We build machine-tending carts for small CNC shops and sell them through dealers.
We need a six-axis collaborative robot arm with a parallel gripper, to load blanks and take out finished parts beside the operator.

1. Volume: 4,000 a year.
2. Reach is 1300 mm from the base axis to the last wrist joint. Payload is 12.5 kg centred on the tool face, besides the gripper, anywhere in that reach.
3. It returns to a taught point within ±0.1 mm.
4. Base and wrist joints turn a full turn each way, the others at least 150° each way. Every joint reaches 100°/s, and those from the elbow outward 150°/s.
5. There is no fence. The arm stops on contact anywhere along it, to ISO/TS 15066, and senses a 50 N push at the gripper in any direction.
6. If power fails at standstill, the loaded tool sinks no more than 50 mm. A fitter can free any joint by hand without power.
7. The gripper takes blanks 5 to 30 mm wide, up to 2 kg, wet with coolant.
8. Tools fit an ISO 9409-1-50-4-M6 face, with an eight-pin M8 socket beside it giving 24 V, 1.5 A.
9. The foot fits our dealers' existing mounts: four M8 on a 170 mm circle, and two 8 mm dowels 120 mm apart on a line 10 mm off centre. Our cart's table has two M16 threads, 25 mm deep, at opposite corners of a 174 mm square. The free area round them is 240 mm square.
10. Arm, gripper, supply lead and anything needed to mount it weigh at most 40 kg.
11. Supply is 48 V DC, 350 W on average. Protection is IP54. No wires hang outside between foot and tool flange.
12. A dealer's fitter can exchange one joint with hand tools. Dealers stock no more than five kinds of complete joint.

# The design

## What a full payload at full reach does to the joints

With the arm level and both wrist offsets turned outward, the tool face lies 612.7 + 571.55 + √(119.85² + 116.55²) = 1351 mm from the shoulder axis. The payload alone asks 12.5 × 9.81 × 1.35 = 166 N m there. Gripper and arm bring the estimate to 298 N m. At the elbow the payload gives 91 N m, and the total is about 141.

The second load case is a hard stop: a brake that locks at speed would load gears and castings without limit, so it must slip at a known torque.

## Four choices that fix the layout

| Choice | Taken | Alternative | Why it loses |
|---|---|---|---|
| Gearing | Strain wave, 101:1 | Planetary | One arcminute of backlash is 0.39 mm at 1.35 m |
| Elbow | Forearm beside the upper arm | Forked, in line | At 150° of fold, tubes of 110 and 86 mm overlap for about 190 mm from the hinge |
| Joint sizes | Three | One | Large motors and gears in three wrists add 3 × 3.65 kg at about 1.2 m: 129 N m more, so 427 at a shoulder with a 330 peak |
| Wires | Twisting through hollow shafts | Slip rings | They add wearing contacts, and a full turn each way stays within what the wire allows |

Six separate sizes would exceed the stock limit. Three sizes, with one longer side port on wrist 2, make four kinds of joint.

The tube axes lie 136.7 mm apart sideways, which leaves 136.7 − 55 − 43 = 38.7 mm between the tubes. The elbow's range is ±165°, where the forearm meets the shoulder.

## Motors and gears against the load

A closed, uncooled motor gives about 16 kPa of shear at its rotor for long. Torque is 16 kPa × π/2 × D² × L. The joint gets 101 × 0.75 times that.

| Joint | Rotor D × L, mm | Must hold, N m | Motor for long | Rated | Peak | Brake slips |
|---|---|---|---|---|---|---|
| Base, shoulder | 74 × 30 | 298 (shoulder) | 313 | 280 | 330 | 467 |
| Elbow | 55 × 26 | 141 | 150 | 140 | 150 | 218 |
| Wrists | 38 × 13 | 26 | 36 | 45 | 56 | 81 |

The holding figures are estimates. Shoulder and elbow stay under their peaks and within their motors, but slightly over the gears' limit for average torque. The wrists' rated 45 N m is more than this rule gives their motors for long, but they have to hold only 26.

At 120°/s the large rotor turns at 212 rad/s. With 0.25 N m/A its line voltage peaks near 0.82 × 0.25 × 212 = 43 V, under the 48 V supply. The other joints reach the same voltage at 180°/s.

One crossed roller bearing in each gear unit carries all link loads. At the base a hard stop tilts it with about 620 N m; the maker's limit for that is still to be checked. Sixteen M5 screws of class 12.9 hold the large output flange: 16 × 9 kN × 0.15 × 50 mm = 1080 N m, against about 620 in a hard stop.

## Fitting a longer motor into the elbow

The elbow's web and front bearing lie 8 mm nearer the gear, so the bearing's hub reaches 6 mm past the gear's seat, into the flexspline's sleeve. That gives the 26 mm stack its room without a taller housing. In all housings the gear pilot and front bearing seat open the same way and are bored in one chucking, so rotor and gear share an axis.

## A brake that locks, yet slips

A spring lifts a 9.9 mm pin between the arms of a star wheel, and a solenoid holds it down under power. The wheel is gripped between friction linings by a wave spring. On the large joints 400 N × 0.35 × 2 faces × 16.5 mm = 4.6 N m, or 467 at the joint. Gear friction can raise what the links feel in a hard stop by a third: to about 620 N m, 290 at the elbow and 108 at the wrists.

A pin that first meets the underside of an arm lets the rotor turn by up to one pitch. With four arms on every wheel the tool face would sink by 35 mm of play and 31 of clutch slip, so the large and medium wheels have eight; the wrists keep four. A pitch of 45° is 0.45° at the joint and 10.5 mm at the tool face. Elbow and wrist 1 add 5.7 and 2.6 mm: 19 in all. Catching the load slips the clutch too: 10.5 × 224 / (467 − 224) = 9.7 mm at the shoulder, with 0.75 × 298 = 224 N m, and 16 in all.

The arms are 7 mm wide at the tip on the large wheel and 4 on the medium, which leaves the pin 17° of each 45° to spring in. Arms of 7 mm would bar the medium wheel's pin for 35°. The loaded rotor takes an estimated 8 ms or more to cross the gap, and the spring lifts pin and plunger by 1 mm in √(2 × 0.001 × 0.0063 / 0.63) = 0.0045 s. The plunger's upper end is a button that frees the joint by hand once the cap is off.

## Seams that a dealer can open

Large and medium seams have toothed faces, drawn together by two clamp halves with a 30° groove. One tooth is wider, so a seam closes one way only. A hard stop can reach 620 N m at a large seam and 290 at a medium one. The clamp screws get 9 N m (M6) and 4.8 N m (M5), for an estimated 30 and 19 kN, which keep the faces shut up to about 684 and 331 N m. With 7.5 and 4 N m they would open at 570 and 276. The clamps bear 1.2 × 160 = 192 MPa at most, where 6061-T6 yields at about 240. A hard stop of the base also bends the elbow's seams sideways, by up to 620 × 807 / 1351 = 370 N m if all the mass sat at the tool. The true moment must be worked out, and the medium clamps strengthened if it passes 331. That the seams stay shut is to be tested. Wrist seams use eight radial M3 screws. A stretched rubber band covers each seam and runs on a plastic slide ring where the seam turns.

## Feeling a push at the tool

All tool load passes through four spokes, 5 mm thick and 5 mm wide at the narrowest, with strain gauges on them. The tool flange stands 0.5 mm clear of the sensor's sleeve and touches it only through an O-ring. Contact elsewhere on the arm has to be found from motor current and the two encoders in each joint.

## Materials and processes at 4,000 arms a year

| Pieces | Material | Process | What it asks of the shape |
|---|---|---|---|
| Housings, elbow bend | A356-T6 | Gravity die cast over sand cores, machined, powder coated | Walls of 3.3 to 4 mm; hollows that no drawn core could leave |
| Arm tubes | 6063-T6 | Cold drawn, sawn | Plain ends |
| Tube ends, clamps, foot, tool flange, rear plates, retainers, encoder hubs | 6061-T6 | Turned, then milled or drilled | Round profiles |
| Output flanges, sensor body | 7075-T6 | Turned, milled | Teeth or spokes open to the cutter |
| Rotor shafts | Steel C45 | Turned, gear end hardened, ground | Grinding access to seats and seal tracks |
| Star wheels; brake pins | Steel C45 | Blanked; turned; both hardened | Flat wheel, round pin |
| Pressure and cover plates | Stainless 304 | Stamped | Constant thickness |
| Caps; slide rings; tube bushes | PC-ABS; acetal; PA6 | Injection moulded | Draft on the caps |
| Seam bands, jaw pads; cap gaskets | NBR; foam | Compression moulded; die cut | Bands 0.3 mm wider than their gaps; straight grooves in the pads |
| Arm plate | 6061-T6 | Laser cut, drilled | Flat |
| Jaws | 6061-T6 | Milled, coated black | Flat bar with one step |

The main bought parts are motors, gear units, bearings, seals, encoder rings, solenoids, tool changer, gripper and connectors.

## Wires that take a full turn

Power and data run from board to board. In the large joints 154 mm of straight wire takes the twist: 360 / 0.154 = 2340° a metre, on wire allowed 2550. The wrists have 113 mm, so 3200 on wire for 3440. The average current is 350 / 48 = 7.3 A, carried by two AWG20 wires a pole from foot to shoulder and AWG16 in the upper arm. The base wires are tied down and plugged in on the foot's roof, so the supply lead takes no twist.

## Building and repairing it

1. Bond the stator into the housing. Build the rotor with its brake on the bench and measure the slip.
2. Press the rotor in, then fit retainer, gear, output flange, board and output encoder. Run the joint in.
3. Bond the tube ends in a jig, and the pads to the jaws.
4. Build from plate to tool, threading wires and closing each seam in turn.
5. Plug in, fit caps and gripper, then calibrate.

To exchange a joint, the fitter hangs the arm beyond it in a sling, as before any release by hand, removes caps, unplugs and unties the wires, pulls off the bands and opens the seams.

## Check against the brief

| Need | Verdict |
|---|---|
| 4,000 a year | Processes chosen for it; not costed |
| Reach 1300 mm | Met: 612.7 + 571.55 + 119.85 = 1304 |
| Payload 12.5 kg | By estimate under peak at every joint, but at shoulder and elbow by less than a tenth: the parts must be weighed and the sums repeated. Heat to be tested. Holding at full reach takes 298 and 141 N m, and the motors give 313 and 150 for long. The gears' 280 and 140 limit the average while turning, and the controller must keep each cycle within them |
| ±0.1 mm | To be tested |
| Joint travel | Met: ±360°, elbow ±165°, where 150° is asked. Over a wide table the shoulder can use only about 100° from upright, where the elbow meets the table |
| Joint speed | Rated 120 and 180°/s; to be tested under load. At full reach 100°/s is 2.4 m/s at the tool, which the speed cap for contact will hardly allow. Whether it is needed there has yet to be asked of the buyer |
| Contact stop, 50 N push | Push within the sensor's range: with a full payload 135 + 50 = 185 N of 280; at the jaw tips, with the gripper level and a 2 kg blank, 50 N × 0.18 m = 9 N m, and about 4.5 from the weights, of 21. Push and contact stop to be tested |
| Sinking under 50 mm | Under it by sum: 19 mm of play and 16 of slip make 35 at the tool face, and 23 + 19 = 42 at the jaw tips. Pin delay and clutch slip to be tested: a shoulder pin that misses its first gap would add 20 mm and break the limit |
| Release by hand | Met, with the cap off: pressing the button takes the pin 0.7 mm clear of the wheel |
| Blanks | Width met: 0.6 to 38.6 mm. Bare jaws would grip a 20 N blank at rest with only 2 × 0.15 × 140 N = 42 N, so they carry grooved rubber pads, 3 mm thick. The jaws' faces stand back by as much, or only 38.6 − 2 × 3 = 32.6 mm would stay open. The pads' wet grip is to be measured, and fast moves with wet blanks to be tested |
| Tool face and socket | Face met: four M6 threads and a 6 mm pin on a 50 mm circle, 63 mm spigot. Socket: eight pins, rated 1.5 A; the tool board's 24 V is to be tested under load |
| Foot and table | Met: four M8 on a 170 mm circle, dowels 120 mm apart and 10 mm off centre; plate 213 mm square, M16 screws 20 mm into the table |
| 40 kg | Met: about 36 kg |
| 48 V, 350 W | Voltage met; average power to be tested |
| IP54 | To be tested |
| Inside wires | Met: all run through shafts, housings and tubes |
| Joint exchange | Met: four kinds, where five are allowed; hex keys open caps and seams |

Weak spots:
- At full reach only 32 N m at the shoulder and 9 at the elbow remain for acceleration, so a full payload must start slowly there.
- The force sensor's amplifiers are set for 280 N and 21 N m, since 100 N would lie below a full payload's weight. Payload and gripper weigh 135 N, a push adds 50, and speeding up 14 kg at 6 m/s² adds 84: 269 N. The 13.5 N m at the jaw tips get half as much again. So wide a range costs resolution; the spokes bear it at about 1.5 × 60 = 90 MPa.
- There are no joint torque sensors, which makes contact on the links harder to detect. The controller caps speed so that measured contact forces stay within ISO/TS 15066, which lengthens cycles.
- There are no hard stops. Only the controller keeps the wires from being overwound, and nothing does while a joint is freed by hand. Base, shoulder and wrists must get stops that allow 360° each way before the arm's release.
- With eight arms a fast wheel leaves its pin little time. A gap of 17° in 0.0045 s is 66 rad/s, or 37°/s at the joint. If power fails in a faster move, the pin of shoulder or elbow may skip from arm to arm, and a loaded arm may fall on. The drive boards must then short their motors' windings, on charge kept in capacitors, to slow the arm until the pins spring in. That is still to be designed, and tested before the arm's release.

The speed cap's value must be found from measured contact forces before the arm's release.

design.py (build123d, millimetres) builds the pieces and their assembly, and ends with product, the parts list, where each made piece names the folder of its shop programs. Its other words: bodies: what moves as one, the first standing still; joins: how the copies of a body hold; joints: a tree, each at 0 in the pose drawn; stops: copies that meet at the end of a range; couples: gears, screws, belts and cables; followers: pushed along until they touch; springs: their two ends; order: each copy with the way it comes from, and how far; show: about six seconds of the product at work; stands: false if it is held, hung or bolted down; mounted: what a wall, door or bench holds; part_of: the larger machine; carries: the load of its use; yearly: how many are made in a year; spec: the ratings, loads, sizes and flows of such a product; drives: what moves each axis; tools: tool points with their payload; harnesses: wires and cables with their ends, holds and runs, cut to length. Part 1 of 4:

FILE: design.py
"""Six-axis collaborative arm of 1300 mm reach, on its plate, with a parallel gripper.

A joint module is drawn with z along its axis toward the cap and x along its side port; the origin is where the two axes meet.
"""

import functools
import math
from collections import defaultdict
from types import SimpleNamespace

from build123d import *


# ---------------------------------------------------------------- axes and pose
SHOULDER_HEIGHT, UPPER_ARM, FOREARM = 180.7, 612.7, 571.55
UPPER_OFFSET, FOREARM_OFFSET, WRIST_OFFSET = 176, 39.3, 174.15
WRIST_2_TO_3, WRIST_3_TO_FACE = 119.85, 116.55
POSE = {"base": 15, "shoulder": -58, "elbow": -114.5, "wrist 1": -97.5, "wrist 2": 90, "wrist 3": 0}
JOINT_RANGE, ELBOW_RANGE = 360, 165  # the elbow module turns 360 each way too, but its range ends where the forearm meets the shoulder

# ---------------------------------------------------------------- fits and threads
LEAD_IN, SLIP, BOND = 0.5, 0.015, 0.05  # chamfer; play a side of a pilot; glue line a side
BEARING_GRIP, SEAL_GRIP, PIN_GRIP = 0.007, 0.1, 0.014  # a side on an m5 seat and on a lip seal's rubber rim; across a captive dowel or key
SEAT_PLAY, FLOAT_PLAY = 0.005, 0.01  # a side: round the clamped front bearing (H5); round the floating rear bearing (G6) and its plate's pilot
PITCH = {3: 0.5, 4: 0.7, 5: 0.8, 6: 1, 8: 1.25, 16: 2}
CLEARANCE = {3: 3.4, 4: 4.5, 5: 5.5, 6: 6.6, 8: 8.5, 16: 17.5}
HEAD = {3: 5.5, 4: 7, 5: 8.5, 6: 10, 8: 13, 16: 24}
HEX_KEY = {3: 2.5, 4: 3, 5: 4, 6: 5, 8: 6, 16: 14}
HEAD_PLAY, REAM_PAST = 0.5, 0.6

# ---------------------------------------------------------------- sizes that all modules share
RIM_SLANT, PORT_STEP = 18, 0.3
CAP_WALL, CAP_DRAFT, CAP_CROWN, BEAD_OUT, BEAD_H = 2.2, 1.5, 0.035, 2, 2.4
SKIRT_L, SKIRT_PLAY = 1, 0.4  # the bead reaches down over the housing and centres the cap
WELL_D, WELL_FLOOR, WELL_WALL, WELL_DRAFT = 6.6, 1.6, 1.6, 5
GASKET_T, GASKET_GAP, GASKET_W = 3, 2, 3.2
BAND_T, BAND_PROUD, SLIDE_T, SLIDE_LIP, SLIDE_WALL = 1.8, 0.3, 0.8, 3, 2.3
BAND_STRETCH, BAND_SQUEEZE, SLIDE_PLAY = 0.9, 0.3, 0.3
NECK_ROOT, SPIGOT_L, SPIGOT_PLAY, PORT_LIP, FLANK, CLAMP_GAP = 1.5, 3, 0.05, 8, 30, 3
CLAMP_LIP, RECESS_PAST = 0.8, 0.5  # from the neck
FEATHER_SLOT = (6, 2)  # width, and height over the head's seat, of the cut that takes the feather edge off a clamp's counterbore
RADIAL_SCREWS, RADIAL_L, SINK_D, RADIAL_SUNK = 8, 10, 6.72, 0.2
BRIM_SCREWS, BRIM_PHASE, OUT_SCREWS, PLATE_SCREWS, PLATE_PHASE = 12, 15, 16, 6, 30
SEAL_W, SEAL_BACK, BEARING_W, BEARING_H, WEB_T = 4, 2.5, 7, 6, 5
WEB_RECESS, ABUTMENT, SNAP_T, SNAP_W, SNAP_DEEP = 2, 1.5, 1.2, 2, 0.5
RETAINER_T, RETAINER_W, RETAINER_SPIGOT, RETAINER_NIP, RETAINER_SCREWS, RETAINER_SCREW_L = 2.5, 8, 1.5, 0.15, 4, 8
BARREL_WALL, RIB_T, CORD, CORE_STOCK, CAST_CORNER = 3.5, 4, 1.5, 1.5, 1.5
GEAR_PILOT, WAVE_DEPTH = 4.5, 6.5  # depths in the circular spline
PORT_TIE, WRIST_PORT_TIE = 1.2, 0.75  # width, in housing radii, of the block between gear room and port; at a clamped port its corners lie well outside the bore

# ---------------------------------------------------------------- brake, encoders and board; heights count from the underside of the rear plate
PLATE_SEAT, PLATE_FACE, PLATE_TOP = 2, 7, 9.5
BRAKE_SEAT, WASHER_T, WASHER_W, STAR_T, PRELOAD_H = 9.7, 0.5, 3, 2.5, 1
PRESSURE_T, FLAT_DEEP, CLUTCH_PLAY, CLUTCH_FREE, CLUTCH_TURNS = 1, 0.8, 0.1, 6.9, 6
ROTOR_HUB, SPRING_SEAT, SHAFT_END = 14.5, 17.9, 21.9
LOCK_Z, LOCK_SLOTS, LOCK_SLOT, CONE_TIP, HUB_GROOVES, HUB_GROOVE = 20, 6, (2, 3.2), 0.75, 4, (5.5, 2, 1)  # width, depth and corner
REGISTER_L, HUB_PITCH, THREAD_RELIEF = 1.2, 0.5, (0.4, 0.9)
LOWER_POST, BOARD_T, MIDDLE_POST, COVER_T, POST_STUD, POST_AF = 18, 1.6, 12, 1, 6, 5.5
READ_GAP, RING_T, RING_RIM, BUSH_T, BUSH_L = 1.4, 1.5, 1, 0.9, 3
HUB_BODY, HUB_SHOULDER, SET_SCREW_Z, TUBE_STEP, TUBE_WALL = 5.8, 6.1, 3.6, 0.5, 1.5
STEADY_W, STEADY_GRIP, HOLDER_H, HOLDER_WALL, HOLDER_SCREWS, HOLDER_PHASE = 4, 0.006, 4.4, 6, 3, 60
STAR_ARM_L, STAR_FLANK, STAR_CORNER = 4.5, 25, 1.2
HEAT_SEAT, HEAT_PAD_T = 5, 3
PIN_D, PIN_FLOOR, PIN_BODY, PIN_STALK_D, PIN_L, PIN_STROKE, PIN_SPRING_D, PIN_SPRING_L = 10, 1, 8.5, 3, 20.5, 3.5, 5, 6.5
OVERTRAVEL = 0.5  # under the pin and over the plunger; board, standoffs and pin stray 0.3 together
SOLENOID, SOLENOID_PINS, SOLENOID_HOLE = (11, 12, 18), (7, 8), 2
TIE_SLOT, TIE_BRIDGE, TIE_POST = 3.5, 3, (4, 1.5, 7)
TAB_AT, TAB_W, TAB_H, TAB_BEND, TAB_SLEEVE = 2.5, 4, 7.5, 1, 0.5
NOTCH_CORNER = 4.5


def module_size(**given):
    """A module's sizes, with the heights and radii that follow from them."""
    s = SimpleNamespace(**given)
    s.clamped = "flange_r" in given
    s.band_r = s.r + BAND_PROUD - BAND_T
    s.mouth = -s.seam + s.band / 2 + SLIDE_T
    s.flange_end = -s.seam - (SPIGOT_L if s.clamped else s.band / 2)
    s.flange_face = -s.seam if s.clamped else s.flange_end
    s.spline = s.flange_face + s.flange_t
    s.head_seat = s.flange_face + s.gear_screw + 0.2
    s.gear_bore = s.pitch_r + 1.5
    s.wave = s.spline + WAVE_DEPTH
    s.brim = s.spline + s.gear_l
    s.recess = s.brim + WEB_RECESS - s.sunk
    s.retainer = s.recess - RETAINER_NIP - RETAINER_T
    s.front = s.recess + RETAINER_SPIGOT
    s.front_r = s.front_d / 2 + BEARING_H
    s.abutment = s.front + BEARING_W
    s.web = s.abutment + ABUTMENT
    s.stack0 = s.web + 0.5 + s.turns
    s.rear = s.stack0 + s.stack + s.turns + 1
    s.barrel_r = s.stator_r + BARREL_WALL
    s.notch_x = s.lead_x - 3
    s.disc_r = s.post_r + 4
    s.star_r = s.pin_r - PIN_STALK_D / 2 - 0.5
    s.star = s.rear + BRAKE_SEAT + WASHER_T
    s.pressure = s.star + STAR_T + WASHER_T
    s.flat = s.nose_d / 2 - FLAT_DEEP
    s.register_r = s.brake_d / 2 + 0.1
    s.clutch_spring = (s.nose_d + 2, s.nose_d + 2 + 2 * WASHER_W)
    s.board = s.rear + PLATE_FACE + LOWER_POST
    s.output_hub = s.board + BOARD_T + READ_GAP
    s.cover = s.board + BOARD_T + MIDDLE_POST
    s.tube0, s.tube1 = s.flange_end + 2, s.output_hub + HUB_SHOULDER + STEADY_W - BUSH_T
    s.tube_seat = s.tube_d / 2 - TUBE_STEP
    s.holder_r = s.steady[2] / 2 + HOLDER_WALL
    s.post_angles = [180 / len(s.cap_posts) * (2 * k + 1) for k in range(len(s.cap_posts))]
    return s


# ring: an encoder ring's bore and outside; tracks: the diameters of its two magnetic tracks; steady: number, bore and outside of the cable tube's bearing; arms: number and tip width of the star wheel's arms.
# sunk: how far the web and its front bearing are set toward the gear, where the motor needs the length; bus_x: where the port's wires pass the motor's barrel.
# rated: the lower of the gear's limit for average torque (281, 140, 51 N m) and of what the motor gives through it at 75%.
LARGE = module_size(
    name="Large", r=75.5, wall=4, seam=88, port=88, band=14, blend=4, rim=54.5, top=90, top_slant=7, cap_edge=9, cap_posts=(26, 21, 12, 12, 21, 26),
    flange_r=61, neck_r=57.5, pilot_r=44, teeth=20, tooth_w=5, key_tooth_w=7, tooth_h=1.1, clamp_w=13, clamp_screw=6, clamp_screw_r=67, clamp_seat=10,
    end_wall=8, end_fillet=5,
    gear=32, gear_r=71, gear_l=42, race_r=60, race_w=22, spline_r=55, pitch_r=40.5, wave_w=17, brim_screw_r=66, out_screw_r=50,
    gear_screw=5, brim_screw_l=30, out_screw_l=12, flange_t=10, seat_r=58, seat_h=14, brim_ring=120, gear_grams=(150, 800, 640, 680, 450),
    stator_r=55, gap_r=37.5, stack=30, sunk=0, turns=6, lead_x=43.5, motor_grams=(1120, 590), motor_nm=(4, 10), rated=280, peak=330, speed=120,
    shaft_bore=23, nose_d=30, nose_seal=37, front_d=35, rotor_d=47, brake_d=28, clip_t=1.5, clip_deep=0.7, key=5, key_deep=2, tube_d=22,
    plate_screw=3, plate_screw_r=58.5, plate_screw_l=10, post_r=65, pin_r=34.5, pin_angle=180, ring=(41, 56), tracks=(44.95, 52.15), pole_pairs=64, set_screw_l=8, notch=28,
    arms=(8, 7), clutch_n=400, clutch_strip=0.46, clutch_waves=6, steady=(6705, 25, 32), switch_pitch=(8.2, 8.4), heat_d=20,
    tie_hole=16, tie_x=56, bus_x=68, amps=16, plugs=("XT30", "XT30", "MR60"), plug_at=((-15, -48), (-33, -38), (35, 39), (22, 46), (32, -43.5)))
MEDIUM = module_size(
    name="Medium", r=58.5, wall=3.5, seam=68, port=69, band=12, blend=3, rim=43.5, top=72, top_slant=6, cap_edge=7, cap_posts=(14, 8, 8, 14),
    flange_r=46, neck_r=43.2, pilot_r=33, teeth=16, tooth_w=4.4, key_tooth_w=5.6, tooth_h=0.9, clamp_w=10.7, clamp_screw=5, clamp_screw_r=50.8, clamp_seat=8,
    end_wall=7, end_fillet=4,
    gear=25, gear_r=55, gear_l=34, race_r=46, race_w=18, spline_r=42.5, pitch_r=32, wave_w=13, brim_screw_r=51, out_screw_r=38.5,
    gear_screw=4, brim_screw_l=25, out_screw_l=10, flange_t=8, seat_r=44.5, seat_h=12, brim_ring=92, gear_grams=(90, 340, 280, 340, 210),
    stator_r=42.5, gap_r=28, stack=26, sunk=8, turns=4.5, lead_x=34.5, motor_grams=(580, 235), motor_nm=(2, 5.2), rated=140, peak=150, speed=180,
    shaft_bore=19, nose_d=25, nose_seal=32, front_d=30, rotor_d=38, brake_d=22, clip_t=1.2, clip_deep=0.5, key=4, key_deep=1.8, tube_d=18,
    plate_screw=3, plate_screw_r=47, plate_screw_l=10, post_r=49, pin_r=28, pin_angle=180, ring=(20, 34.5), tracks=(23.36, 30.56), pole_pairs=32, set_screw_l=6, notch=24,
    arms=(8, 4), clutch_n=220, clutch_strip=0.41, clutch_waves=5, steady=(6705, 25, 32), switch_pitch=(8.2, 7.4), heat_d=14,
    tie_hole=13, tie_x=45, bus_x=50, amps=12, plugs=("Nano-Fit", "XT30", "MR30"), plug_at=((-15, -43), (-14, -34), (17, 38), (31, 19), (19, -37)))
SMALL = module_size(
    name="Small", r=45, wall=3.3, seam=65, port=WRIST_2_TO_3 - 65, band=9, blend=5, rim=35, top=55.5, top_slant=5, cap_edge=6, cap_posts=(10, 6, 10),
    pilot_r=39.5,
    gear=17, gear_r=40, gear_l=26.5, race_r=31.5, race_w=15, spline_r=30, pitch_r=21.6, wave_w=11, brim_screw_r=37, out_screw_r=27,
    gear_screw=3, brim_screw_l=20, out_screw_l=10, flange_t=8.5, seat_r=31, seat_h=10, brim_ring=65, gear_grams=(50, 130, 130, 185, 75),
    stator_r=30, gap_r=19.5, stack=13, sunk=0, turns=4, lead_x=26.5, motor_grams=(170, 42), motor_nm=(0.6, 1.9), rated=45, peak=56, speed=180,
    shaft_bore=15, nose_d=20, nose_seal=26, front_d=25, rotor_d=30, brake_d=18, clip_t=1.2, clip_deep=0.5, key=3, key_deep=1.4, tube_d=14,
    plate_screw=3, plate_screw_r=34.5, plate_screw_l=10, post_r=36.5, pin_r=24, pin_angle=135, ring=(20, 34.5), tracks=(23.36, 30.56), pole_pairs=32, set_screw_l=6, notch=18,
    arms=(4, 7), clutch_n=100, clutch_strip=0.38, clutch_waves=4, steady=(6703, 17, 23), switch_pitch=(5.6, 5.4), heat_d=None,
    tie_hole=13, tie_x=33, bus_x=38, amps=3.6, plugs=("Nano-Fit",) * 3, plug_at=((-3, -31), (-16, -25), (26, 20.5), (21.5, 13), (27, -18)))
SIZES = (LARGE, MEDIUM, SMALL)
WRIST_2_PORT = WRIST_OFFSET - FOREARM_OFFSET - SMALL.seam

# ---------------------------------------------------------------- plate and foot
PLATE_SIDE, PLATE_T, PLATE_CORNER, TABLE_BOLT, TABLE_BOLT_L, TABLE_BOLT_AT = 213, 10, 20, 16, 30, 87
FOOT_R, FOOT_RIM, FOOT_BOLT_R, FOOT_BOLT, FOOT_DOWEL, DOWEL_DEPTH, DOWEL_SLOT = 95, 20, 85, 8, 8, 9, 10
FOOT_BOLT_L, FOOT_BOLT_SUNK, DOWEL_AT = 20, 9, (60, 10)
FOOT_SEAM = SHOULDER_HEIGHT - LARGE.seam
FOOT_HOLLOW_R, FOOT_ROOF, FOOT_ROOF_T, ROOF_BLEND = 46, 54, 10, 3
FOOT_LOBES, FOOT_BOSS_R, DOWEL_RIB, FOOT_LOBE_CORNER = ((88, 14), (85, 32), (81, FOOT_ROOF)), 13, 22, 11  # radius and depth of each step
RECESS_R, RECESS_AT, RECESS_HALF_ANGLE = 7.5, 85.7, 54
CABLE_NOTCH, ROOF_HOLES, ROOF_HOLE, LEAD_D = (13, 13), (40, 22), (4, 5), 9
GLAND_AT, GLAND_D, GLAND_FLANGE, GLAND_L, GLAND_SCREW_R, GLAND_ANGLE = (0, -25), 12, (36, 2), 12, 13, 115
EARTH_AT, EARTH_SCREW, EARTH_SCREW_L, LUG_T = (-13, 13), 4, 6, 0.8
FOOT_TIE_AT, FOOT_PLUGS = (0, 22), ((27, 0, 3), (-27, 0, 3.5))  # on the roof: the base bus's tie, and its plug pairs for power and data

# ---------------------------------------------------------------- tubes and elbow bend
UPPER_TUBE, FOREARM_TUBE = (110, 3), (86, 2.5)  # outside diameter, wall
LAP, LAP_WALL, LAP_GAP = 25, 3, 0.2  # bonded lap inside the tube, whose cold-drawn bore holds 0.2 either way; glue line a side
TUBE_ENDS = {  # module, tube, and from the seam: start of the flare, its end, the tube's end
    "shoulder": (LARGE, UPPER_TUBE, 13, 31, 38),
    "elbow": (MEDIUM, UPPER_TUBE, 9, 15, 22),
    "forearm": (MEDIUM, FOREARM_TUBE, 9, 20, 27),
    "wrist": (SMALL, FOREARM_TUBE, 8, 13, 20)}
BEND_R, BEND_IN, BEND_OUT = 60, UPPER_OFFSET - FOREARM_OFFSET - MEDIUM.seam, 70

# ---------------------------------------------------------------- tool flange, from the last seam outward
TOOL_FACE = WRIST_3_TO_FACE - SMALL.seam
TOOL_SHOULDER, TOOL_CHAMFER, TOOL_WALL, TOOL_FLOOR = 45, 2.5, 2.5, 38
ISO_SPIGOT, ISO_RECESS, ISO_RECESS_DEPTH, ISO_PCD, ISO_SCREW, ISO_THREAD, ISO_PIN = 63, 31.5, 6.2, 50, 6, 8, 6  # ISO 9409-1-50-4-M6
SOCKET_Z, SOCKET_SEAT, SOCKET_THREAD, SOCKET_FLAT, SOCKET_WINDOW = 20, 42, 8, 13, 10
SPOKE0, SPOKE1, SLEEVE_BORE, SLEEVE_R, SENSOR_HUB_R, SENSOR_PILOT = 31, 36, 36.5, 39.5, 25.5, 20
WINDOW_R, WINDOW_W, WINDOW_ARC, SENSOR_SCREW_R, SENSOR_PHASE = 31.3, 9.6, 63, 20.5, 22.5
SENSOR_DOWEL, SENSOR_DOWEL_L, SLEEVE_SEAL_Z = 4, 10, 8.5
BAND_SHOULDER, SLEEVE_STEP, SENSOR_GAP = 1.2, 11, 0.5  # the gap parts the tool flange from the sensor's sleeve all round
TOOL_BOARD_R, TOOL_POST, GAUGE_T = 30, 6, 0.2
TOOL_PLUGS = ((19, -3), (-19, 3), (0, 11.3), (-5, -21))  # power, data, socket, gauges
TOOL_TIE_AT, TOOL_TIE_POST, NUT_H = (0, -4.6), 16, 2.4
TOOL_NETS = ("TOOL_A", "TOOL_B", "IN1", "IN0", "+24V", "OUT1", "OUT0", "GND")  # pins 1 to 8 of the M8 socket
GAUGE_NETS = ("+3V3", "G1", "G2", "G3", "G4", "G5", "G6", "GND")
BUS_VOLTS, FUSED_RAIL = 48, "+48V_F"

# ---------------------------------------------------------------- changer and gripper, from the tool face outward
CHANGER_R, CHANGER_H, CHANGER_SEAT, OUTLET_ANGLE = 35.5, 17, 6, -35
BUTTON_W, BUTTON_H, BUTTON_Z, BUTTON_BACK, BUTTON_PLAY = 30, 13.5, 9.2, 29, 0.3
GRIPPER_BOX, GRIPPER_CORNER, GRIPPER_NECK, GRIPPER_FLARE, GRIPPER_END, BELLOWS_END = (90, 71), 22, 48, 74, 112, 121
SLIDE_BLOCK, SLIDE_AT, SLIDE_STROKE, SLIDE_OPEN = (10, 22, 12), 5.9, 19, 0.6
JAW_W, JAW_L, JAW_BACK, JAW_SCREW_PITCH, JAW_CORNER = 28, 42, 9, 12, 4
PAD_T, PAD_INSET, PAD_GROOVES, PAD_PITCH, PAD_GROOVE = 3, 1, 5, 5, (1.5, 1)  # the last: width and depth of a groove

LOW = (Align.CENTER, Align.CENTER, Align.MIN)
HIGH = (Align.CENTER, Align.CENTER, Align.MAX)


# ================================================================ helpers
def tan(degrees):
    return math.tan(math.radians(degrees))


def polar(radius, degrees):
    return radius * math.cos(math.radians(degrees)), radius * math.sin(math.radians(degrees))


def circle_of(radius, count, phase=0):
    return [polar(radius, phase + 360 * k / count) for k in range(count)]


def level(z):
    return Plane.XY.offset(z)


def tap_depths(d, engaged):
    """Depth of the thread and of the drilled hole for a screw that goes in so far."""
    return round(engaged + 2 * PITCH[d], 1), round(engaged + 4 * PITCH[d], 1)


def half_section(points):
    """The sketch of a turned profile through (radius, z) or (radius, z, corner radius)."""
    with BuildSketch() as sketch:
        with BuildLine():
            Polyline(*[p[:2] for p in points], close=True)
        make_face()
        for p in points:
            if len(p) > 2:
                fillet(sketch.vertices().sort_by_distance((p[0], p[1], 0))[0], p[2])
    return Plane.XZ * sketch.sketch.face()


def ring_profile(inner, outer, z0, z1):
    return [(inner, z0), (outer, z0), (outer, z1), (inner, z1)]


def drill(points, z, d, depth, way=1, pointed=False):
    """Holes along z in the piece that is being built; way is 1 upward or -1 downward."""
    point = d / 2 * tan(20) * pointed
    tool = Solid.revolve(half_section([(0, 0), (d / 2, 0), (d / 2, way * depth), (0, way * (depth + point))]), 360, Axis.Z)
    add([Pos(x, y, z) * tool for x, y in points], mode=Mode.SUBTRACT)


def chamfer_mouths(points, z, d, way=1):
    tool = Solid.revolve(half_section([(0, 0), (d / 2 + LEAD_IN, 0), (0, way * (d / 2 + LEAD_IN))]), 360, Axis.Z)
    add([Pos(x, y, z) * tool for x, y in points], mode=Mode.SUBTRACT)


def tapped_hole(d, engaged, way=1):
    """The room that a blind tapped hole takes."""
    thread, depth = tap_depths(d, engaged)
    core = round(d - PITCH[d], 1) / 2
    points = [(0, 0), (d / 2, 0), (d / 2, thread), (core, thread), (core, depth), (0, depth + core * tan(20))]
    return Solid.revolve(half_section([(r, way * z) for r, z in points]), 360, Axis.Z)


def tap(points, z, d, engaged, way=1):
    tool = tapped_hole(d, engaged, way)
    add([Pos(x, y, z) * tool for x, y in points], mode=Mode.SUBTRACT)


def radial_places(radius):
    """Where a wrist seam's screws stand, z pointing outward."""
    return [Rot(0, 0, 360 / RADIAL_SCREWS * (k + 0.5)) * Pos(radius, 0, 0) * Rot(0, 90, 0) for k in range(RADIAL_SCREWS)]


# ================================================================ seams between modules
# A seam's frame lies in the middle of its band, z pointing from the socket side to the spigot side, x at the wide tooth.
def flank_foot(s):
    """How far from the seam the flank meets the neck."""
    return s.band / 2 - NECK_ROOT * (1 + tan(45 - FLANK / 2))


def flange_rim(s):
    return flank_foot(s) - (s.flange_r - s.neck_r) * tan(FLANK)


def groove_root(s, side):
    """One radius joins the clamp groove's wall to its flank, since the arm's whole moment passes there."""
    return s.neck_r + NECK_ROOT - NECK_ROOT / tan(FLANK / 2), side * s.band / 2, NECK_ROOT


def socket_profile(s):
    """From the skin's end face inward to the bore."""
    back = -s.band / 2
    if s.clamped:
        return [groove_root(s, -1), (s.flange_r, -flange_rim(s)), (s.flange_r, 0), (s.pilot_r + LEAD_IN, 0), (s.pilot_r, -LEAD_IN)]
    end = s.band / 2 - 0.2
    return [(s.band_r, back), (s.band_r, end), (s.pilot_r + LEAD_IN, end), (s.pilot_r, end - LEAD_IN), (s.pilot_r, back), (s.pilot_r - 1.5, back)]


def spigot_profile(s):
    """From the spigot's end outward to the foot of the flank at the neck, or at a wrist just past the lead-in."""
    r = s.pilot_r - SPIGOT_PLAY
    if s.clamped:
        return [(r - LEAD_IN, -SPIGOT_L), (r, LEAD_IN - SPIGOT_L), (r, 0), (s.flange_r, 0), (s.flange_r, flange_rim(s)), (s.neck_r, flank_foot(s), NECK_ROOT)]
    return [(r - LEAD_IN, -s.band / 2), (r, LEAD_IN - s.band / 2)]


def tooth_widths(s):
    return [(360 * k / s.teeth, s.tooth_w if k else s.key_tooth_w) for k in range(s.teeth)]


@functools.cache
def seam_teeth(name):
    """The teeth of a spigot flange, with 30 degree flanks; one is wider, so the seam closes one way only."""
    s = size_named(name)
    with BuildPart() as teeth:
        for angle, width in tooth_widths(s):
            crest = width / 2 - s.tooth_h / tan(FLANK)
            with BuildSketch(Plane.YZ.rotated((0, 0, angle)).offset(s.neck_r - 2)):
                Polygon((-width / 2, 0), (-crest, -s.tooth_h), (crest, -s.tooth_h), (width / 2, 0), align=None)
            extrude(amount=s.flange_r - s.neck_r + 3)
        revolve(half_section(ring_profile(s.neck_r, s.flange_r, -s.tooth_h - 1, 1)), Axis.Z, mode=Mode.INTERSECT)
    return teeth.part


@functools.cache
def tooth_recess(width, length):
    """A vee along x with a round inner end; inside the recesses the seam's face is an unbroken ring."""
    half = width / 2 + SLIP
    side = [(0, -half * tan(FLANK)), (half + 0.5, 0.5 * tan(FLANK)), (0, 0.5 * tan(FLANK))]
    with BuildPart() as recess:
        with BuildSketch(Plane.YZ):
            Polygon(*side[:2], (-side[1][0], side[1][1]), align=None)
        extrude(amount=length)
        revolve(Rot(0, 0, 90) * half_section(side), Axis.Z, 180)
    return recess.part


@functools.cache
def socket_cuts(name):
    """What is cut from a turned socket: the recesses for the teeth, or the countersunk radial holes."""
    s = size_named(name)
    with BuildPart() as cuts:
        if s.clamped:
            for angle, width in tooth_widths(s):
                add(Rot(0, 0, angle) * Pos(s.neck_r - RECESS_PAST, 0, 0) * tooth_recess(width, s.flange_r - s.neck_r + 2))
        else:
            r, sink = CLEARANCE[3] / 2, SINK_D / 2
            hole = Solid.revolve(half_section([(0, 1), (sink + 1, 1), (r, r - sink), (r, -5), (0, -5)]), 360, Axis.Z)
            add([place * hole for place in radial_places(s.band_r - RADIAL_SUNK)])
    return cuts.part


def socket_room(s):
    """What the lathe takes from a cast port."""
    points, over = socket_profile(s), s.r + 1
    bore = points[-1][0]
    return Solid.revolve(half_section([(over, -s.band / 2), *points, (bore, -PORT_LIP - 0.5), (bore - CORE_STOCK, -PORT_LIP - 0.5),
                                       (bore - CORE_STOCK, -PORT_LIP - 1.5), (0, -PORT_LIP - 1.5), (0, 10), (over, 10)]), 360, Axis.Z)


def radial_threads(s):
    mouth = s.pilot_r
    tool = tapped_hole(3, RADIAL_L - (s.band_r - RADIAL_SUNK - mouth), -1)
    return [place * tool for place in radial_places(mouth)]


def size_named(name):
    return next(s for s in SIZES if s.name == name)


def port_seam(port):
    return Location(Plane((port, 0, 0), (0, 0, -1), (1, 0, 0)))


def clamp_profile(s):
    half, floor, lip = s.clamp_w / 2, s.flange_r + 0.4, s.neck_r + CLAMP_LIP
    at = lambda r: flange_rim(s) + (s.flange_r - r) * tan(FLANK)
    return [(lip, -half), (s.band_r, -half), (s.band_r, half), (lip, half), (lip, at(lip)), (floor, at(floor)), (floor, -at(floor)), (lip, -at(lip))]


def make_clamp_half(s):
    """Its 30 degree groove draws two flanges together. One end takes a screw's head, the other the thread of its twin's screw.

    The screws get 9 N m (M6) or 4.8 N m (M5): the flanges close with 30 or 19 kN, and the ring bears 192 MPa at most, beside the head.
    """
    with BuildPart() as part:
        revolve(half_section(clamp_profile(s)), Axis.Z)
        split(bisect_by=Plane.XZ.offset(-CLAMP_GAP / 2), keep=Keep.BOTTOM)
        with Locations(Pos(s.clamp_screw_r, s.r, 0) * Rot(-90, 0, 0)):
            CounterBoreHole(CLEARANCE[s.clamp_screw] / 2, (HEAD[s.clamp_screw] + HEAD_PLAY) / 2, s.r - s.clamp_seat, s.r)
        with Locations((s.clamp_screw_r, s.clamp_seat + FEATHER_SLOT[1], 0)):
            Box(s.r, s.r, FEATHER_SLOT[0], align=(Align.MIN, Align.MIN, Align.CENTER), mode=Mode.SUBTRACT)
        add(Pos(-s.clamp_screw_r, CLAMP_GAP / 2, 0) * Rot(-90, 0, 0) * tapped_hole(s.clamp_screw, s.clamp_seat - CLAMP_GAP / 2), mode=Mode.SUBTRACT)
    return part.part


def band_profile(s):
    r, half = s.r + BAND_PROUD, (s.band + BAND_SQUEEZE) / 2
    return [(s.band_r - BAND_STRETCH, -half), (r, -half, 0.6), (r, half, 0.6), (s.band_r - BAND_STRETCH, half)]


def make_band(s):
    """Drawn as moulded: smaller than the seam that it is stretched over, and wider than its gap, so that both edges seal."""
    with BuildPart() as part:
        revolve(half_section(band_profile(s)), Axis.Z)
    return part.part


def slide_ring_profile(s):
    return [(s.gear_r - SLIDE_WALL, -SLIDE_T), (s.r, -SLIDE_T), (s.r, 0), (s.gear_r - SLIDE_PLAY, 0), (s.gear_r - SLIDE_PLAY, SLIDE_LIP), (s.gear_r - SLIDE_WALL, SLIDE_LIP)]


def make_slide_ring(s):
    """Lies captive in the housing's mouth; the band's edge runs on it."""
    with BuildPart() as part:
        revolve(half_section(slide_ring_profile(s)), Axis.Z)
    return part.part


# ================================================================ housing and cap
def rim_plane(s, lift=0):
    return Plane((0, 0, s.rim), (1, 0, tan(RIM_SLANT)), (-tan(RIM_SLANT), 0, 1)).offset(lift)


def port_end(s, port):
    return port + max(p[1] for p in socket_profile(s))


def housing_skin(s, port, stock=0):
    """Two barrels blended into a T, cut on a slant for the cap."""
    with BuildPart() as skin:
        Cylinder(s.r, 4 * s.r, rotation=(0, 0, 180))
        with BuildSketch(Plane.YZ):
            Circle(s.r - PORT_STEP)
        extrude(amount=port_end(s, port) + stock)
        fillet([e for e in skin.edges() if e.geom_type not in (GeomType.LINE, GeomType.CIRCLE)], s.blend)
        split(bisect_by=rim_plane(s, stock), keep=Keep.BOTTOM)
        split(bisect_by=level(s.mouth - stock), keep=Keep.TOP)
    return skin.part


def end_wall_profile(s):
    """The inside of a clamped port's end wall, from the skin inward. At the joint's peak torque it bears under 60 MPa."""
    wall = -s.band / 2 - s.end_wall
    return [(s.r - PORT_STEP - s.wall, wall, s.end_fillet), (s.neck_r - 2, wall), (s.neck_r - 2 + wall + PORT_LIP, -PORT_LIP), (0, -PORT_LIP)]


def port_room_profile(s, port):
    r, start = s.r - PORT_STEP - s.wall, s.r / 5 - port
    return [(0, start), (r, start), *(end_wall_profile(s) if s.clamped else [(r, -PORT_LIP, 2), (0, -PORT_LIP)])]


def housing_room(s, port, stock=0):
    """The cast hollow round the motor barrel, open to the port and the cap."""
    floor, crest, seat, inner = s.brim + s.seat_h, s.rear - 1, s.rear + PLATE_SEAT + stock, s.r - s.wall
    with BuildSketch() as barrel:
        Circle(s.barrel_r)
        with PolarLocations(s.plate_screw_r, PLATE_SCREWS, PLATE_PHASE):
            Circle(s.plate_screw + 0.25)
        fillet([v for v in barrel.vertices() if abs(math.hypot(v.X, v.Y) - s.barrel_r) < 0.01 and abs(v.Y) > 0.01], CAST_CORNER + 0.5)
    with BuildSketch() as ribs:
        with PolarLocations((s.stator_r + inner + 1) / 2, PLATE_SCREWS, PLATE_PHASE):
            Rectangle(inner + 1 - s.stator_r, RIB_T)
    with BuildPart() as pockets:
        with BuildSketch(level(floor)) as sketch:
            Circle(inner)
            add([barrel.sketch, ribs.sketch], mode=Mode.SUBTRACT)
            fillet([v for v in sketch.vertices() if ribs.sketch.distance_to(v) < 0.01], CAST_CORNER + 0.5)
        extrude(amount=crest - floor)
        fillet(pockets.edges().group_by(Axis.Z)[0], CAST_CORNER)
    with BuildPart() as room:
        add(port_seam(port) * Solid.revolve(half_section(port_room_profile(s, port)), 360, Axis.Z))
        with Locations((0, 0, floor)):
            Cylinder(s.r, 2 * s.r, rotation=(0, 0, 180), align=HIGH, mode=Mode.SUBTRACT)  # wall of the gear room
            if port == s.port:
                Box(4 * s.r, (PORT_TIE if s.clamped else WRIST_PORT_TIE) * s.r, 2 * s.r, align=HIGH, mode=Mode.SUBTRACT)  # tied to a short port's end wall
        with BuildSketch(level(floor)):
            Circle(inner - 3)
            add(ribs.sketch)
        extrude(amount=crest - floor, mode=Mode.SUBTRACT)
        add(pockets.part)
        with Locations((0, 0, crest)):
            Cylinder(inner, 2 * s.r, rotation=(0, 0, 180), align=LOW)
        extrude(level(crest) * barrel.sketch, seat - crest, mode=Mode.SUBTRACT)
    return room.part


def web_reliefs(s):
    """The cast hollow between the web's hub and the gear's seat; a wrist has no room for one."""
    hub, wall, floor = s.front_r + RETAINER_W, s.seat_r - CORE_STOCK, s.brim + s.seat_h - WEB_T - 2
    points = [(hub, s.brim - 2), (wall, s.brim - 2), (wall - 1, floor, 3), (hub + 1, floor, 3)]
    if s.sunk:  # the hub stands out past the seat, into the flexspline's sleeve
        floor = s.web - s.wall
        points = [(hub, s.recess - 2), (s.seat_r + 2, s.recess - 2), (s.seat_r + 2, s.brim - 2), (s.seat_r + s.brim - floor, floor, 2), (hub + 0.3, floor, 2)]
    return [Solid.revolve(half_section(points), 360, Axis.Z)] if s.clamped else []


def gear_bore_profile(s):
    """The gear's pilot and the front bearing's seat both open to the mouth, so they are bored in one chucking."""
    seat, lip = s.front_r + SEAT_PLAY, s.front_r - ABUTMENT
    return [(s.gear_r + LEAD_IN, s.mouth), (s.gear_r, s.mouth + LEAD_IN), (s.gear_r, s.brim), (s.seat_r, s.brim), (s.seat_r, s.recess),
            (seat + 0.3, s.recess), (seat, s.recess + 0.3), (seat, s.abutment), (lip, s.abutment), (lip, s.web)]


def motor_bore_profile(s):
    seat = s.rear + PLATE_SEAT
    return [(s.stator_r - 1, s.web), (s.stator_r - 1, s.stack0), (s.stator_r, s.stack0), (s.stator_r, seat - LEAD_IN), (s.stator_r + LEAD_IN, seat)]


def retainer_screws(s):
    return circle_of(s.front_r + RETAINER_W / 2, RETAINER_SCREWS, 180 / RETAINER_SCREWS)


def retainer_thread():
    return RETAINER_SCREW_L - RETAINER_T - RETAINER_NIP


def make_housing(s, port=None):
    port, seat = port or s.port, s.rear + PLATE_SEAT
    with BuildPart() as part:
        add(housing_skin(s, port))
        add(housing_room(s, port), mode=Mode.SUBTRACT)
        revolve(half_section([(0, s.mouth), *gear_bore_profile(s), *motor_bore_profile(s), (0, seat)]), Axis.Z, mode=Mode.SUBTRACT)
        add([port_seam(port) * socket_room(s), *web_reliefs(s)], mode=Mode.SUBTRACT)
        add(port_seam(port) * socket_cuts(s.name), mode=Mode.SUBTRACT)
        tap(circle_of(s.brim_screw_r, BRIM_SCREWS, BRIM_PHASE), s.brim, s.gear_screw, s.brim_screw_l - s.race_w)
        tap(retainer_screws(s), s.recess, 3, retainer_thread())
        tap(circle_of(s.plate_screw_r, PLATE_SCREWS, PLATE_PHASE), seat, s.plate_screw, s.plate_screw_l - PLATE_FACE + PLATE_SEAT, -1)
    return part.part


def post_tops(s):
    """Where the cap's bosses rest."""
    return [(*polar(s.post_r, angle), s.cover + COVER_T + length) for angle, length in zip(s.post_angles, s.cap_posts)]


def cap_body(s, wall=0):
    """A drafted drum under a shallow dome, sheared so that its top falls away from the port."""
    low, r = s.rim - s.r * tan(RIM_SLANT) - 5 - wall, s.r + 0.8 - wall
    eave = (r - (s.top - low) * tan(CAP_DRAFT), s.top - wall - CAP_CROWN * s.r)
    with BuildPart() as body:
        with BuildSketch(Plane.XZ) as sketch:
            with BuildLine():
                TangentArc((0, s.top - wall), eave, tangent=(1, 0))
                Polyline(eave, (r, low), (0, low), (0, s.top - wall))
            make_face()
            fillet(sketch.vertices().sort_by_distance((*eave, 0))[0], s.cap_edge - wall)
        revolve(axis=Axis.Z)
    return body.part.solid().transform_geometry(Matrix([[1, 0, 0, 0], [0, 1, 0, 0], [tan(s.top_slant), 0, 1, 0]]))


def screw_wells(s, width, lift):
    """Drafted notches that run out through the cap's edge."""
    with BuildPart() as well:
        with BuildSketch():
            with Locations((8, 0)):
                SlotCenterToCenter(16, width + 2 * 20 * tan(WELL_DRAFT))
        extrude(amount=-20, taper=WELL_DRAFT)
    return [Pos(x, y, z + lift + 20) * Rot(0, 0, angle) * well.part for (x, y, z), angle in zip(post_tops(s), s.post_angles)]


def cap_outside(s):
    with BuildPart() as outside:
        loft([rim_ellipse(s, s.r + BEAD_OUT - (lift + SKIRT_L) * tan(CAP_DRAFT), lift) for lift in (-SKIRT_L, GASKET_GAP + BEAD_H)])
        fillet(outside.faces().filter_by(GeomType.PLANE).sort_by()[-1].edges(), 1.2)
        add(cap_body(s))
        split(bisect_by=rim_plane(s, -SKIRT_L), keep=Keep.TOP)
        add(screw_wells(s, WELL_D, WELL_FLOOR), mode=Mode.SUBTRACT)
    return outside.part


def rim_ellipse(s, radius, lift):
    """Where a drum round the axis meets a plane that lies so far over the rim."""
    stretch = math.hypot(1, tan(RIM_SLANT))
    with BuildSketch(Pos(0, 0, lift * stretch) * Location(rim_plane(s))) as sketch:
        Ellipse(radius * stretch, radius)
    return sketch.sketch.face()


def cap_room(s):
    with BuildPart() as room:
        loft([rim_ellipse(s, s.r + SKIRT_PLAY + 0.15, -2 * SKIRT_L), rim_ellipse(s, s.r + SKIRT_PLAY - 0.15, GASKET_GAP)])
        add(cap_body(s, CAP_WALL))
        add(screw_wells(s, WELL_D + 2 * WELL_WALL, 0), mode=Mode.SUBTRACT)
        with Locations(*[(x, y, z - 1) for x, y, z in post_tops(s)]):
            Cylinder(CLEARANCE[3] / 2, WELL_FLOOR + 1, align=LOW)
    return room.part


def make_cap(s):
    with BuildPart() as part:
        add(cap_outside(s))
        add(cap_room(s), mode=Mode.SUBTRACT)
    return part.part


def gasket_outline(s):
    stretch, r = math.hypot(1, tan(RIM_SLANT)), s.r - SKIRT_PLAY
    with BuildSketch() as sketch:
        Ellipse(r * stretch, r)
        Ellipse((r - GASKET_W) * stretch, r - GASKET_W, mode=Mode.SUBTRACT)
    return sketch.sketch


def make_gasket(s):
    """Self-adhesive closed-cell foam, stuck to the housing's rim and drawn free; the cap squeezes it by a third."""
    with BuildPart() as part:
        extrude(gasket_outline(s), GASKET_T)
    return part.part


# ================================================================ made pieces inside a module
def o_ring_groove(s):
    """Root radius and the two walls of the groove in the output flange's pilot."""
    return s.gear_bore - 0.8 * CORD, s.spline + 1, s.spline + 3


def output_flange_profile(s):
    pilot, seal, tube, way = s.gear_bore - SLIP, s.nose_seal / 2, s.tube_seat, s.tube_d / 2 - TUBE_WALL
    root, g0, g1 = o_ring_groove(s)
    outside = [(r, z - s.seam, *corner) for r, z, *corner in spigot_profile(s)]
    top, relief = s.spline + GEAR_PILOT, s.nose_d / 2 + 1
    return [(way, s.flange_end, 1.5), *outside, (outside[-1][0], s.spline), (pilot, s.spline), (pilot, g0), (root, g0), (root, g1), (pilot, g1),
            (pilot, top - LEAD_IN), (pilot - LEAD_IN, top), (seal + LEAD_IN, top), (seal, top - LEAD_IN), (seal, top - SEAL_W), (relief, top - SEAL_W),
            (relief, s.spline - 0.5), (tube + 0.3, s.spline - 0.5), (tube, s.spline - 0.8), (tube, s.tube0), (way, s.tube0)]


def out_screws(s):
    """Set half a pitch round, they pass between a wrist's radial screws."""
    return circle_of(s.out_screw_r, OUT_SCREWS, 180 / OUT_SCREWS)


def make_output_flange(s):
    screws = out_screws(s)
    with BuildPart() as part:
        revolve(half_section(output_flange_profile(s)), Axis.Z)
        if s.clamped:
            add(Pos(0, 0, -s.seam) * seam_teeth(s.name))
        else:
            add([Pos(0, 0, -s.seam) * hole for hole in radial_threads(s)], mode=Mode.SUBTRACT)
        drill(screws, s.flange_face, CLEARANCE[s.gear_screw], s.flange_t)
        drill(screws, s.flange_face, HEAD[s.gear_screw] + HEAD_PLAY, s.head_seat - s.flange_face)
    return part.part


def retainer_profile(s):
    seal, lip, land, spigot, r = s.front_d / 2 + 3.5, s.front_d / 2 + 2.5, s.front_r - ABUTMENT, s.front_r - SLIP, s.front_r + RETAINER_W
    back, flange, c = s.front - SEAL_BACK, s.retainer + RETAINER_T, 0.3
    nose = back - SEAL_W
    return [(seal, nose + LEAD_IN), (seal + LEAD_IN, nose), (seal + 2, nose), (seal + 2, s.retainer), (r, s.retainer), (r, flange), (spigot, flange),
            (spigot, s.front - c), (spigot - c, s.front), (land, s.front), (land, s.front - LEAD_IN), (lip, s.front - LEAD_IN), (lip, back), (seal, back)]


def make_bearing_retainer(s):
    """Its spigot clamps the front bearing's outer ring to the web's abutment, against the wave generator's thrust of 330 N at most.

    The flange stands just clear of the web, on flange sealant; the nose carries the lip seal.
    """
    with BuildPart() as part:
        revolve(half_section(retainer_profile(s)), Axis.Z)
        with Locations(*[Pos(*p, s.retainer) * Rot(180, 0, 0) for p in retainer_screws(s)]):
            Cylinder(CLEARANCE[3] / 2, RETAINER_T, align=HIGH, mode=Mode.SUBTRACT)
            Cone(1.5, SINK_D / 2, SINK_D / 2 - 1.5, align=HIGH, mode=Mode.SUBTRACT)
    return part.part


def snap_groove(s):
    """Root radius and the two walls of the groove for the ring that keeps the front bearing on the shaft."""
    return s.front_d / 2 - SNAP_DEEP, s.front - SNAP_T - 0.1, s.front


def clip_groove(s):
    """Root radius and the two walls of the groove for the wave generator's circlip."""
    return s.nose_d / 2 - s.clip_deep, s.wave - s.clip_t - 0.1, s.wave


def thread_relief(s):
    """Root radius and the two walls of the groove between the encoder hub's register and its thread."""
    start = s.rear + ROTOR_HUB + REGISTER_L
    return s.brake_d / 2 - THREAD_RELIEF[0], start, start + THREAD_RELIEF[1]


def rotor_shaft_profile(s):
    (groove, a0, a1), (relief, b0, b1), (snap, c0, c1) = clip_groove(s), thread_relief(s), snap_groove(s)
    bore, front, rear, rotor = s.shaft_bore / 2, s.front_d / 2 + BEARING_GRIP, s.nose_d / 2 + BEARING_GRIP, s.rotor_d / 2 - BOND / 2
    nose, clutch, register, crest = s.nose_d / 2, s.nose_d / 2 - CLUTCH_PLAY, s.register_r - SLIP, s.brake_d / 2
    stop, shoulder, end, c = s.wave + s.wave_w, s.rear + ROTOR_HUB, s.rear + SHAFT_END, 0.3
    return [(bore, s.spline), (nose - LEAD_IN, s.spline), (nose, s.spline + 1), (nose, a0), (groove, a0), (groove, a1), (nose, a1),
            (nose, stop), (front - LEAD_IN, stop), (front, stop + 1), (front, c0), (snap, c0), (snap, c1), (front, c1),
            (front, s.abutment), (front + 1.7, s.abutment), (front + 1.7, s.web + 1),
            (rotor + 1.5, s.web + 1), (rotor + 1.5, s.stack0), (rotor, s.stack0), (rotor, s.rear - 1 - LEAD_IN), (rotor - LEAD_IN, s.rear - 1),
            (rear + 1.7, s.rear - 1), (rear + 1.7, s.rear), (rear, s.rear), (rear, s.rear + BRAKE_SEAT - c), (clutch, s.rear + BRAKE_SEAT),
            (clutch, shoulder), (register, shoulder), (register, b0), (relief, b0), (relief, b1), (crest, b1), (crest, end - c), (crest - c, end), (bore, end)]


def key_place(s):
    return Location(Plane((s.nose_d / 2 - s.key_deep, 0, s.wave + s.wave_w / 2), (0, 0, 1), (1, 0, 0)))


def key_length(s):
    return s.wave_w - 3


def make_rotor_shaft(s):
    """Hollow; carries the wave generator, the magnets, the brake's wheel and the rotor's encoder. Both seals run on its hardened and ground gear end."""
    with BuildPart() as part:
        revolve(half_section(rotor_shaft_profile(s)), Axis.Z)
        with BuildSketch(Plane(key_place(s))):
            SlotOverall(key_length(s), s.key)
        extrude(amount=s.key, mode=Mode.SUBTRACT)
        with BuildSketch(level(s.star + STAR_T)):
            with PolarLocations(s.flat + FLAT_DEEP, 2):
                Rectangle(2 * FLAT_DEEP, s.nose_d)
        extrude(amount=SHAFT_END, mode=Mode.SUBTRACT)
        with BuildSketch(level(s.rear + SHAFT_END)):
            with PolarLocations(s.brake_d / 2, LOCK_SLOTS):
                Rectangle(s.brake_d / 3, LOCK_SLOT[0])
        extrude(amount=-LOCK_SLOT[1], mode=Mode.SUBTRACT)
    return part.part

def rear_plate_profile(s):
    bearing, pilot, boss, lip = s.nose_d / 2 + BEARING_H + FLOAT_PLAY, s.stator_r - FLOAT_PLAY, s.pin_r + 6.5, BEARING_W + PRELOAD_H
    return [(bearing, LEAD_IN), (bearing + LEAD_IN, 0), (pilot - LEAD_IN, 0), (pilot, LEAD_IN), (pilot, PLATE_SEAT), (s.disc_r, PLATE_SEAT), (s.disc_r, PLATE_FACE),
            (boss, PLATE_FACE), (boss, PLATE_TOP), (bearing - 2.5, PLATE_TOP), (bearing - 2.5, lip), (bearing, lip)]


def wire_notch(s):
    """Through it the motor's leads and the bus from the port rise past the rear plate and the board."""
    with BuildSketch() as sketch:
        with Locations((s.notch_x + s.r / 2, 0)):
            RectangleRounded(s.r, s.notch, NOTCH_CORNER)
    return sketch.sketch


def bridge_middle(s):
    """The middle of the six switches on the underside of the drive board."""
    (x, y), (along, across) = s.plug_at[-1], s.switch_pitch
    return x - 1.5 * along, y + 0.5 * across


def make_heat_post(s):
    """Leads the switches' heat from their pad into the rear plate."""
    return make_disc(s.heat_d, heat_post_length())


def heat_post_length():
    return PLATE_FACE + LOWER_POST - HEAT_PAD_T - HEAT_SEAT


def make_rear_plate(s):
    """Holds the rear bearing and guides the brake pin; a notch passes the wires."""
    with BuildPart() as part:
        revolve(half_section(rear_plate_profile(s)), Axis.Z)
        extrude(wire_notch(s), PLATE_TOP, mode=Mode.SUBTRACT)
        drill(circle_of(s.plate_screw_r, PLATE_SCREWS, PLATE_PHASE), 0, CLEARANCE[s.plate_screw], PLATE_TOP)
        drill([polar(s.post_r, angle) for angle in s.post_angles], 0, 3, PLATE_TOP)
        drill([polar(s.pin_r, s.pin_angle)], PIN_FLOOR, PIN_D, PLATE_TOP)
        if s.heat_d:
            drill([bridge_middle(s)], HEAT_SEAT, s.heat_d + 2 * BOND, PLATE_TOP)
    return part.part


def cable_tube_profile(s):
    """A seat is turned on each end: one is bonded in the output flange, the other takes the encoder hub."""
    bore, r, bonded, slid, c = s.tube_d / 2 - TUBE_WALL, s.tube_d / 2, s.tube_seat - BOND / 2, s.tube_seat - SLIP, 0.3
    step0, step1, end = s.spline - s.tube0, s.output_hub - 1 - s.tube0, s.tube1 - s.tube0
    return [(bore, 0), (bonded - c, 0), (bonded, c), (bonded, step0), (r, step0 + 1), (r, step1 - 1), (slid, step1), (slid, end - c), (slid - c, end), (bore, end)]


def make_cable_tube(s):
    """Turns with the output, shields the wires from the rotor and carries the output's encoder."""
    with BuildPart() as part:
        revolve(half_section(cable_tube_profile(s)), Axis.Z)
    return part.part


def tube_bush_radius(s):
    """Just under the tube's, so that encoder and board come off over it."""
    return s.tube_seat - 0.1


def tube_bush_profile(s):
    bore, r = s.tube_d / 2 - TUBE_WALL - BOND, tube_bush_radius(s)
    return [(bore - BUSH_T, -BUSH_L), (bore, -BUSH_L), (bore, 0), (r, 0), (r, BUSH_T), (bore - BUSH_T, BUSH_T, 1)]


def make_tube_bush(s):
    with BuildPart() as part:
        revolve(half_section(tube_bush_profile(s)), Axis.Z)
    return part.part


def brake_collar_profile(s):
    bore, r, top = s.nose_d / 2, s.nose_d / 2 + WASHER_W, BRAKE_SEAT - BEARING_W
    return [(bore, 0.3), (bore + 0.3, 0), (bore + 1.7, 0), (bore + 1.7, 0.5), (r, 0.5), (r, top), (bore, top)]


def make_brake_collar(s):
    """Pressed on against the rear bearing's inner ring, it backs the whole of the lower lining."""
    with BuildPart() as part:
        revolve(half_section(brake_collar_profile(s)), Axis.Z)
    return part.part


def pressure_plate_outline(s):
    with BuildSketch() as bore:
        Circle(s.nose_d / 2)
        Rectangle(2 * s.flat + CLUTCH_PLAY, 2 * s.nose_d, mode=Mode.INTERSECT)
    with BuildSketch() as sketch:
        Circle(s.clutch_spring[1] / 2)
        add(bore.sketch, mode=Mode.SUBTRACT)
    return sketch.sketch


def make_pressure_plate(s):
    """It slides on the shaft's two flats, so that a slipping wheel turns neither the spring nor the screwed hub."""
    with BuildPart() as part:
        extrude(pressure_plate_outline(s), PRESSURE_T)
    return part.part


def star_wheel_outline(s):
    hub, tip, half = s.star_r - STAR_ARM_L, s.star_r - 0.3, s.arms[1] / 2
    root, wide = tip - 2 * STAR_ARM_L, half + 2 * STAR_ARM_L * tan(STAR_FLANK)
    with BuildSketch() as sketch:
        Circle(hub)
        with PolarLocations(0, s.arms[0]):
            Polygon((root, -wide), (tip, -half), (tip, half), (root, wide), align=None)
        fillet(sketch.vertices(), STAR_CORNER)
        Circle(s.nose_d / 2, mode=Mode.SUBTRACT)
    return sketch.sketch


def make_star_wheel(s):
    with BuildPart() as part:
        extrude(star_wheel_outline(s), STAR_T)
    return part.part


def brake_pin_profile():
    r, stalk, bore = PIN_D / 2 - 0.06, PIN_STALK_D / 2, PIN_SPRING_D / 2 + 0.3
    return [(bore, OVERTRAVEL), (r - 0.3, OVERTRAVEL), (r, OVERTRAVEL + 0.3), (r, PIN_BODY - 0.3), (r - 0.3, PIN_BODY), (stalk, PIN_BODY, 0.5), (stalk, PIN_L - 0.3),
            (stalk - 0.3, PIN_L), (0, PIN_L), (0, PIN_SPRING_L), (bore, PIN_SPRING_L, 0.5)]


def make_brake_pin():
    """z = 0 is its guide's floor. It stays clear of that, so the solenoid's plunger always seats on its pole."""
    with BuildPart() as part:
        revolve(half_section(brake_pin_profile()), Axis.Z)
    return part.part


PIN_SPRING_WIRE, PIN_SPRING_FREE, PIN_SPRING_COILS = 0.3, 12, 5.5  # 0.29 N with the brake on, which a hot solenoid still overcomes; 0.8 N with it off


def make_pin_spring():
    return make_ring(PIN_SPRING_D - 2 * PIN_SPRING_WIRE, PIN_SPRING_D, PIN_SPRING_L)


def rotor_ring_seat():
    return PLATE_FACE + LOWER_POST - READ_GAP - RING_T


def hub_thread():
    """Where the thread starts and ends in the rotor's encoder hub."""
    return REGISTER_L + THREAD_RELIEF[1], rotor_ring_seat() - ROTOR_HUB


def rotor_hub_profile(s):
    bore, sleeve, ring, (start, seat) = s.brake_d / 2, s.clutch_spring[0] / 2 - 0.3, s.ring[1] / 2 + BOND / 2, hub_thread()
    r, under, top = s.ring[1] / 2 + RING_RIM, SPRING_SEAT - ROTOR_HUB, seat + RING_RIM
    return [(s.register_r, 0.2), (s.register_r + 0.2, 0), (sleeve - 0.3, 0), (sleeve, 0.3), (sleeve, under), (r, under), (r, top), (ring + 0.3, top), (ring, top - 0.3),
            (ring, seat), (bore, seat), (bore, start), (s.register_r, start - 0.4)]


def hub_groove_root(s):
    return s.ring[1] / 2 + RING_RIM - HUB_GROOVE[1]


def make_rotor_hub(s):
    """The nut that loads the clutch spring; three turns of its thread are in before it meets the spring.

    A socket or hook spanner in its grooves runs it down to the shaft's shoulder. It is eased back to the first of the shaft's slots, 0.08 at most,
    and the cone points of two set screws wedge into these and lock it by form.
    """
    width, depth, corner = HUB_GROOVE
    with BuildPart() as part:
        revolve(half_section(rotor_hub_profile(s)), Axis.Z)
        with BuildSketch():
            with PolarLocations(hub_groove_root(s) + depth, HUB_GROOVES, 180 / HUB_GROOVES):
                RectangleRounded(2 * depth, width, corner)
        extrude(amount=SHAFT_END, mode=Mode.SUBTRACT)
        with Locations(Pos(0, 0, LOCK_Z - ROTOR_HUB) * Rot(0, 90, 0)):
            Hole(1.5)
    return part.part


def lock_screw_places(s):
    """Each cone bears on both edges of its slot."""
    half = LOCK_SLOT[0] / 2
    tip = math.sqrt((s.brake_d / 2) ** 2 - half ** 2) - half + CONE_TIP / 2
    return [Rot(0, 0, angle) * Pos(tip + s.set_screw_l, 0, s.rear + LOCK_Z) * Rot(0, 90, 0) for angle in (0, 180)]


def output_hub_radius(s):
    return max(s.ring[0] / 2 + 2, s.tube_seat + s.set_screw_l)


def output_hub_profile(s):
    bore, seat, r, journal, top = s.tube_seat, s.ring[0] / 2 - BOND / 2, output_hub_radius(s), s.steady[1] / 2 + STEADY_GRIP, HUB_SHOULDER + STEADY_W
    return [(bore, 0.3), (bore + 0.3, 0), (seat - 0.3, 0), (seat, 0.3), (seat, RING_T), (r, RING_T), (r, HUB_BODY), (journal + 1.3, HUB_BODY), (journal + 0.8, HUB_SHOULDER),
            (journal, HUB_SHOULDER), (journal, top - 0.3), (journal - 0.3, top), (bore, top)]


def make_output_hub(s):
    """Its set screw fixes the gap between ring and reader."""
    with BuildPart() as part:
        revolve(half_section(output_hub_profile(s)), Axis.Z)
        with Locations(Pos(0, 0, SET_SCREW_Z) * Rot(0, 90, 0)):
            Cylinder(1.5, s.r, align=LOW, mode=Mode.SUBTRACT)
    return part.part


def bearing_holder_profile(s):
    bore = s.steady[2] / 2 + SLIP
    return [(bore, 0.3), (bore + 0.3, 0), (s.holder_r, 0), (s.holder_r, HOLDER_H), (bore, HOLDER_H)]


def holder_screws(s):
    return circle_of(s.holder_r - HOLDER_WALL / 2, HOLDER_SCREWS, HOLDER_PHASE)


def make_bearing_holder(s):
    """It steadies the cable tube at the encoder. It is screwed under the cover plate on the bench, and the two find their place on the bearing together."""
    with BuildPart() as part:
        revolve(half_section(bearing_holder_profile(s)), Axis.Z)
        drill(holder_screws(s), 0, 3, HOLDER_H)
    return part.part
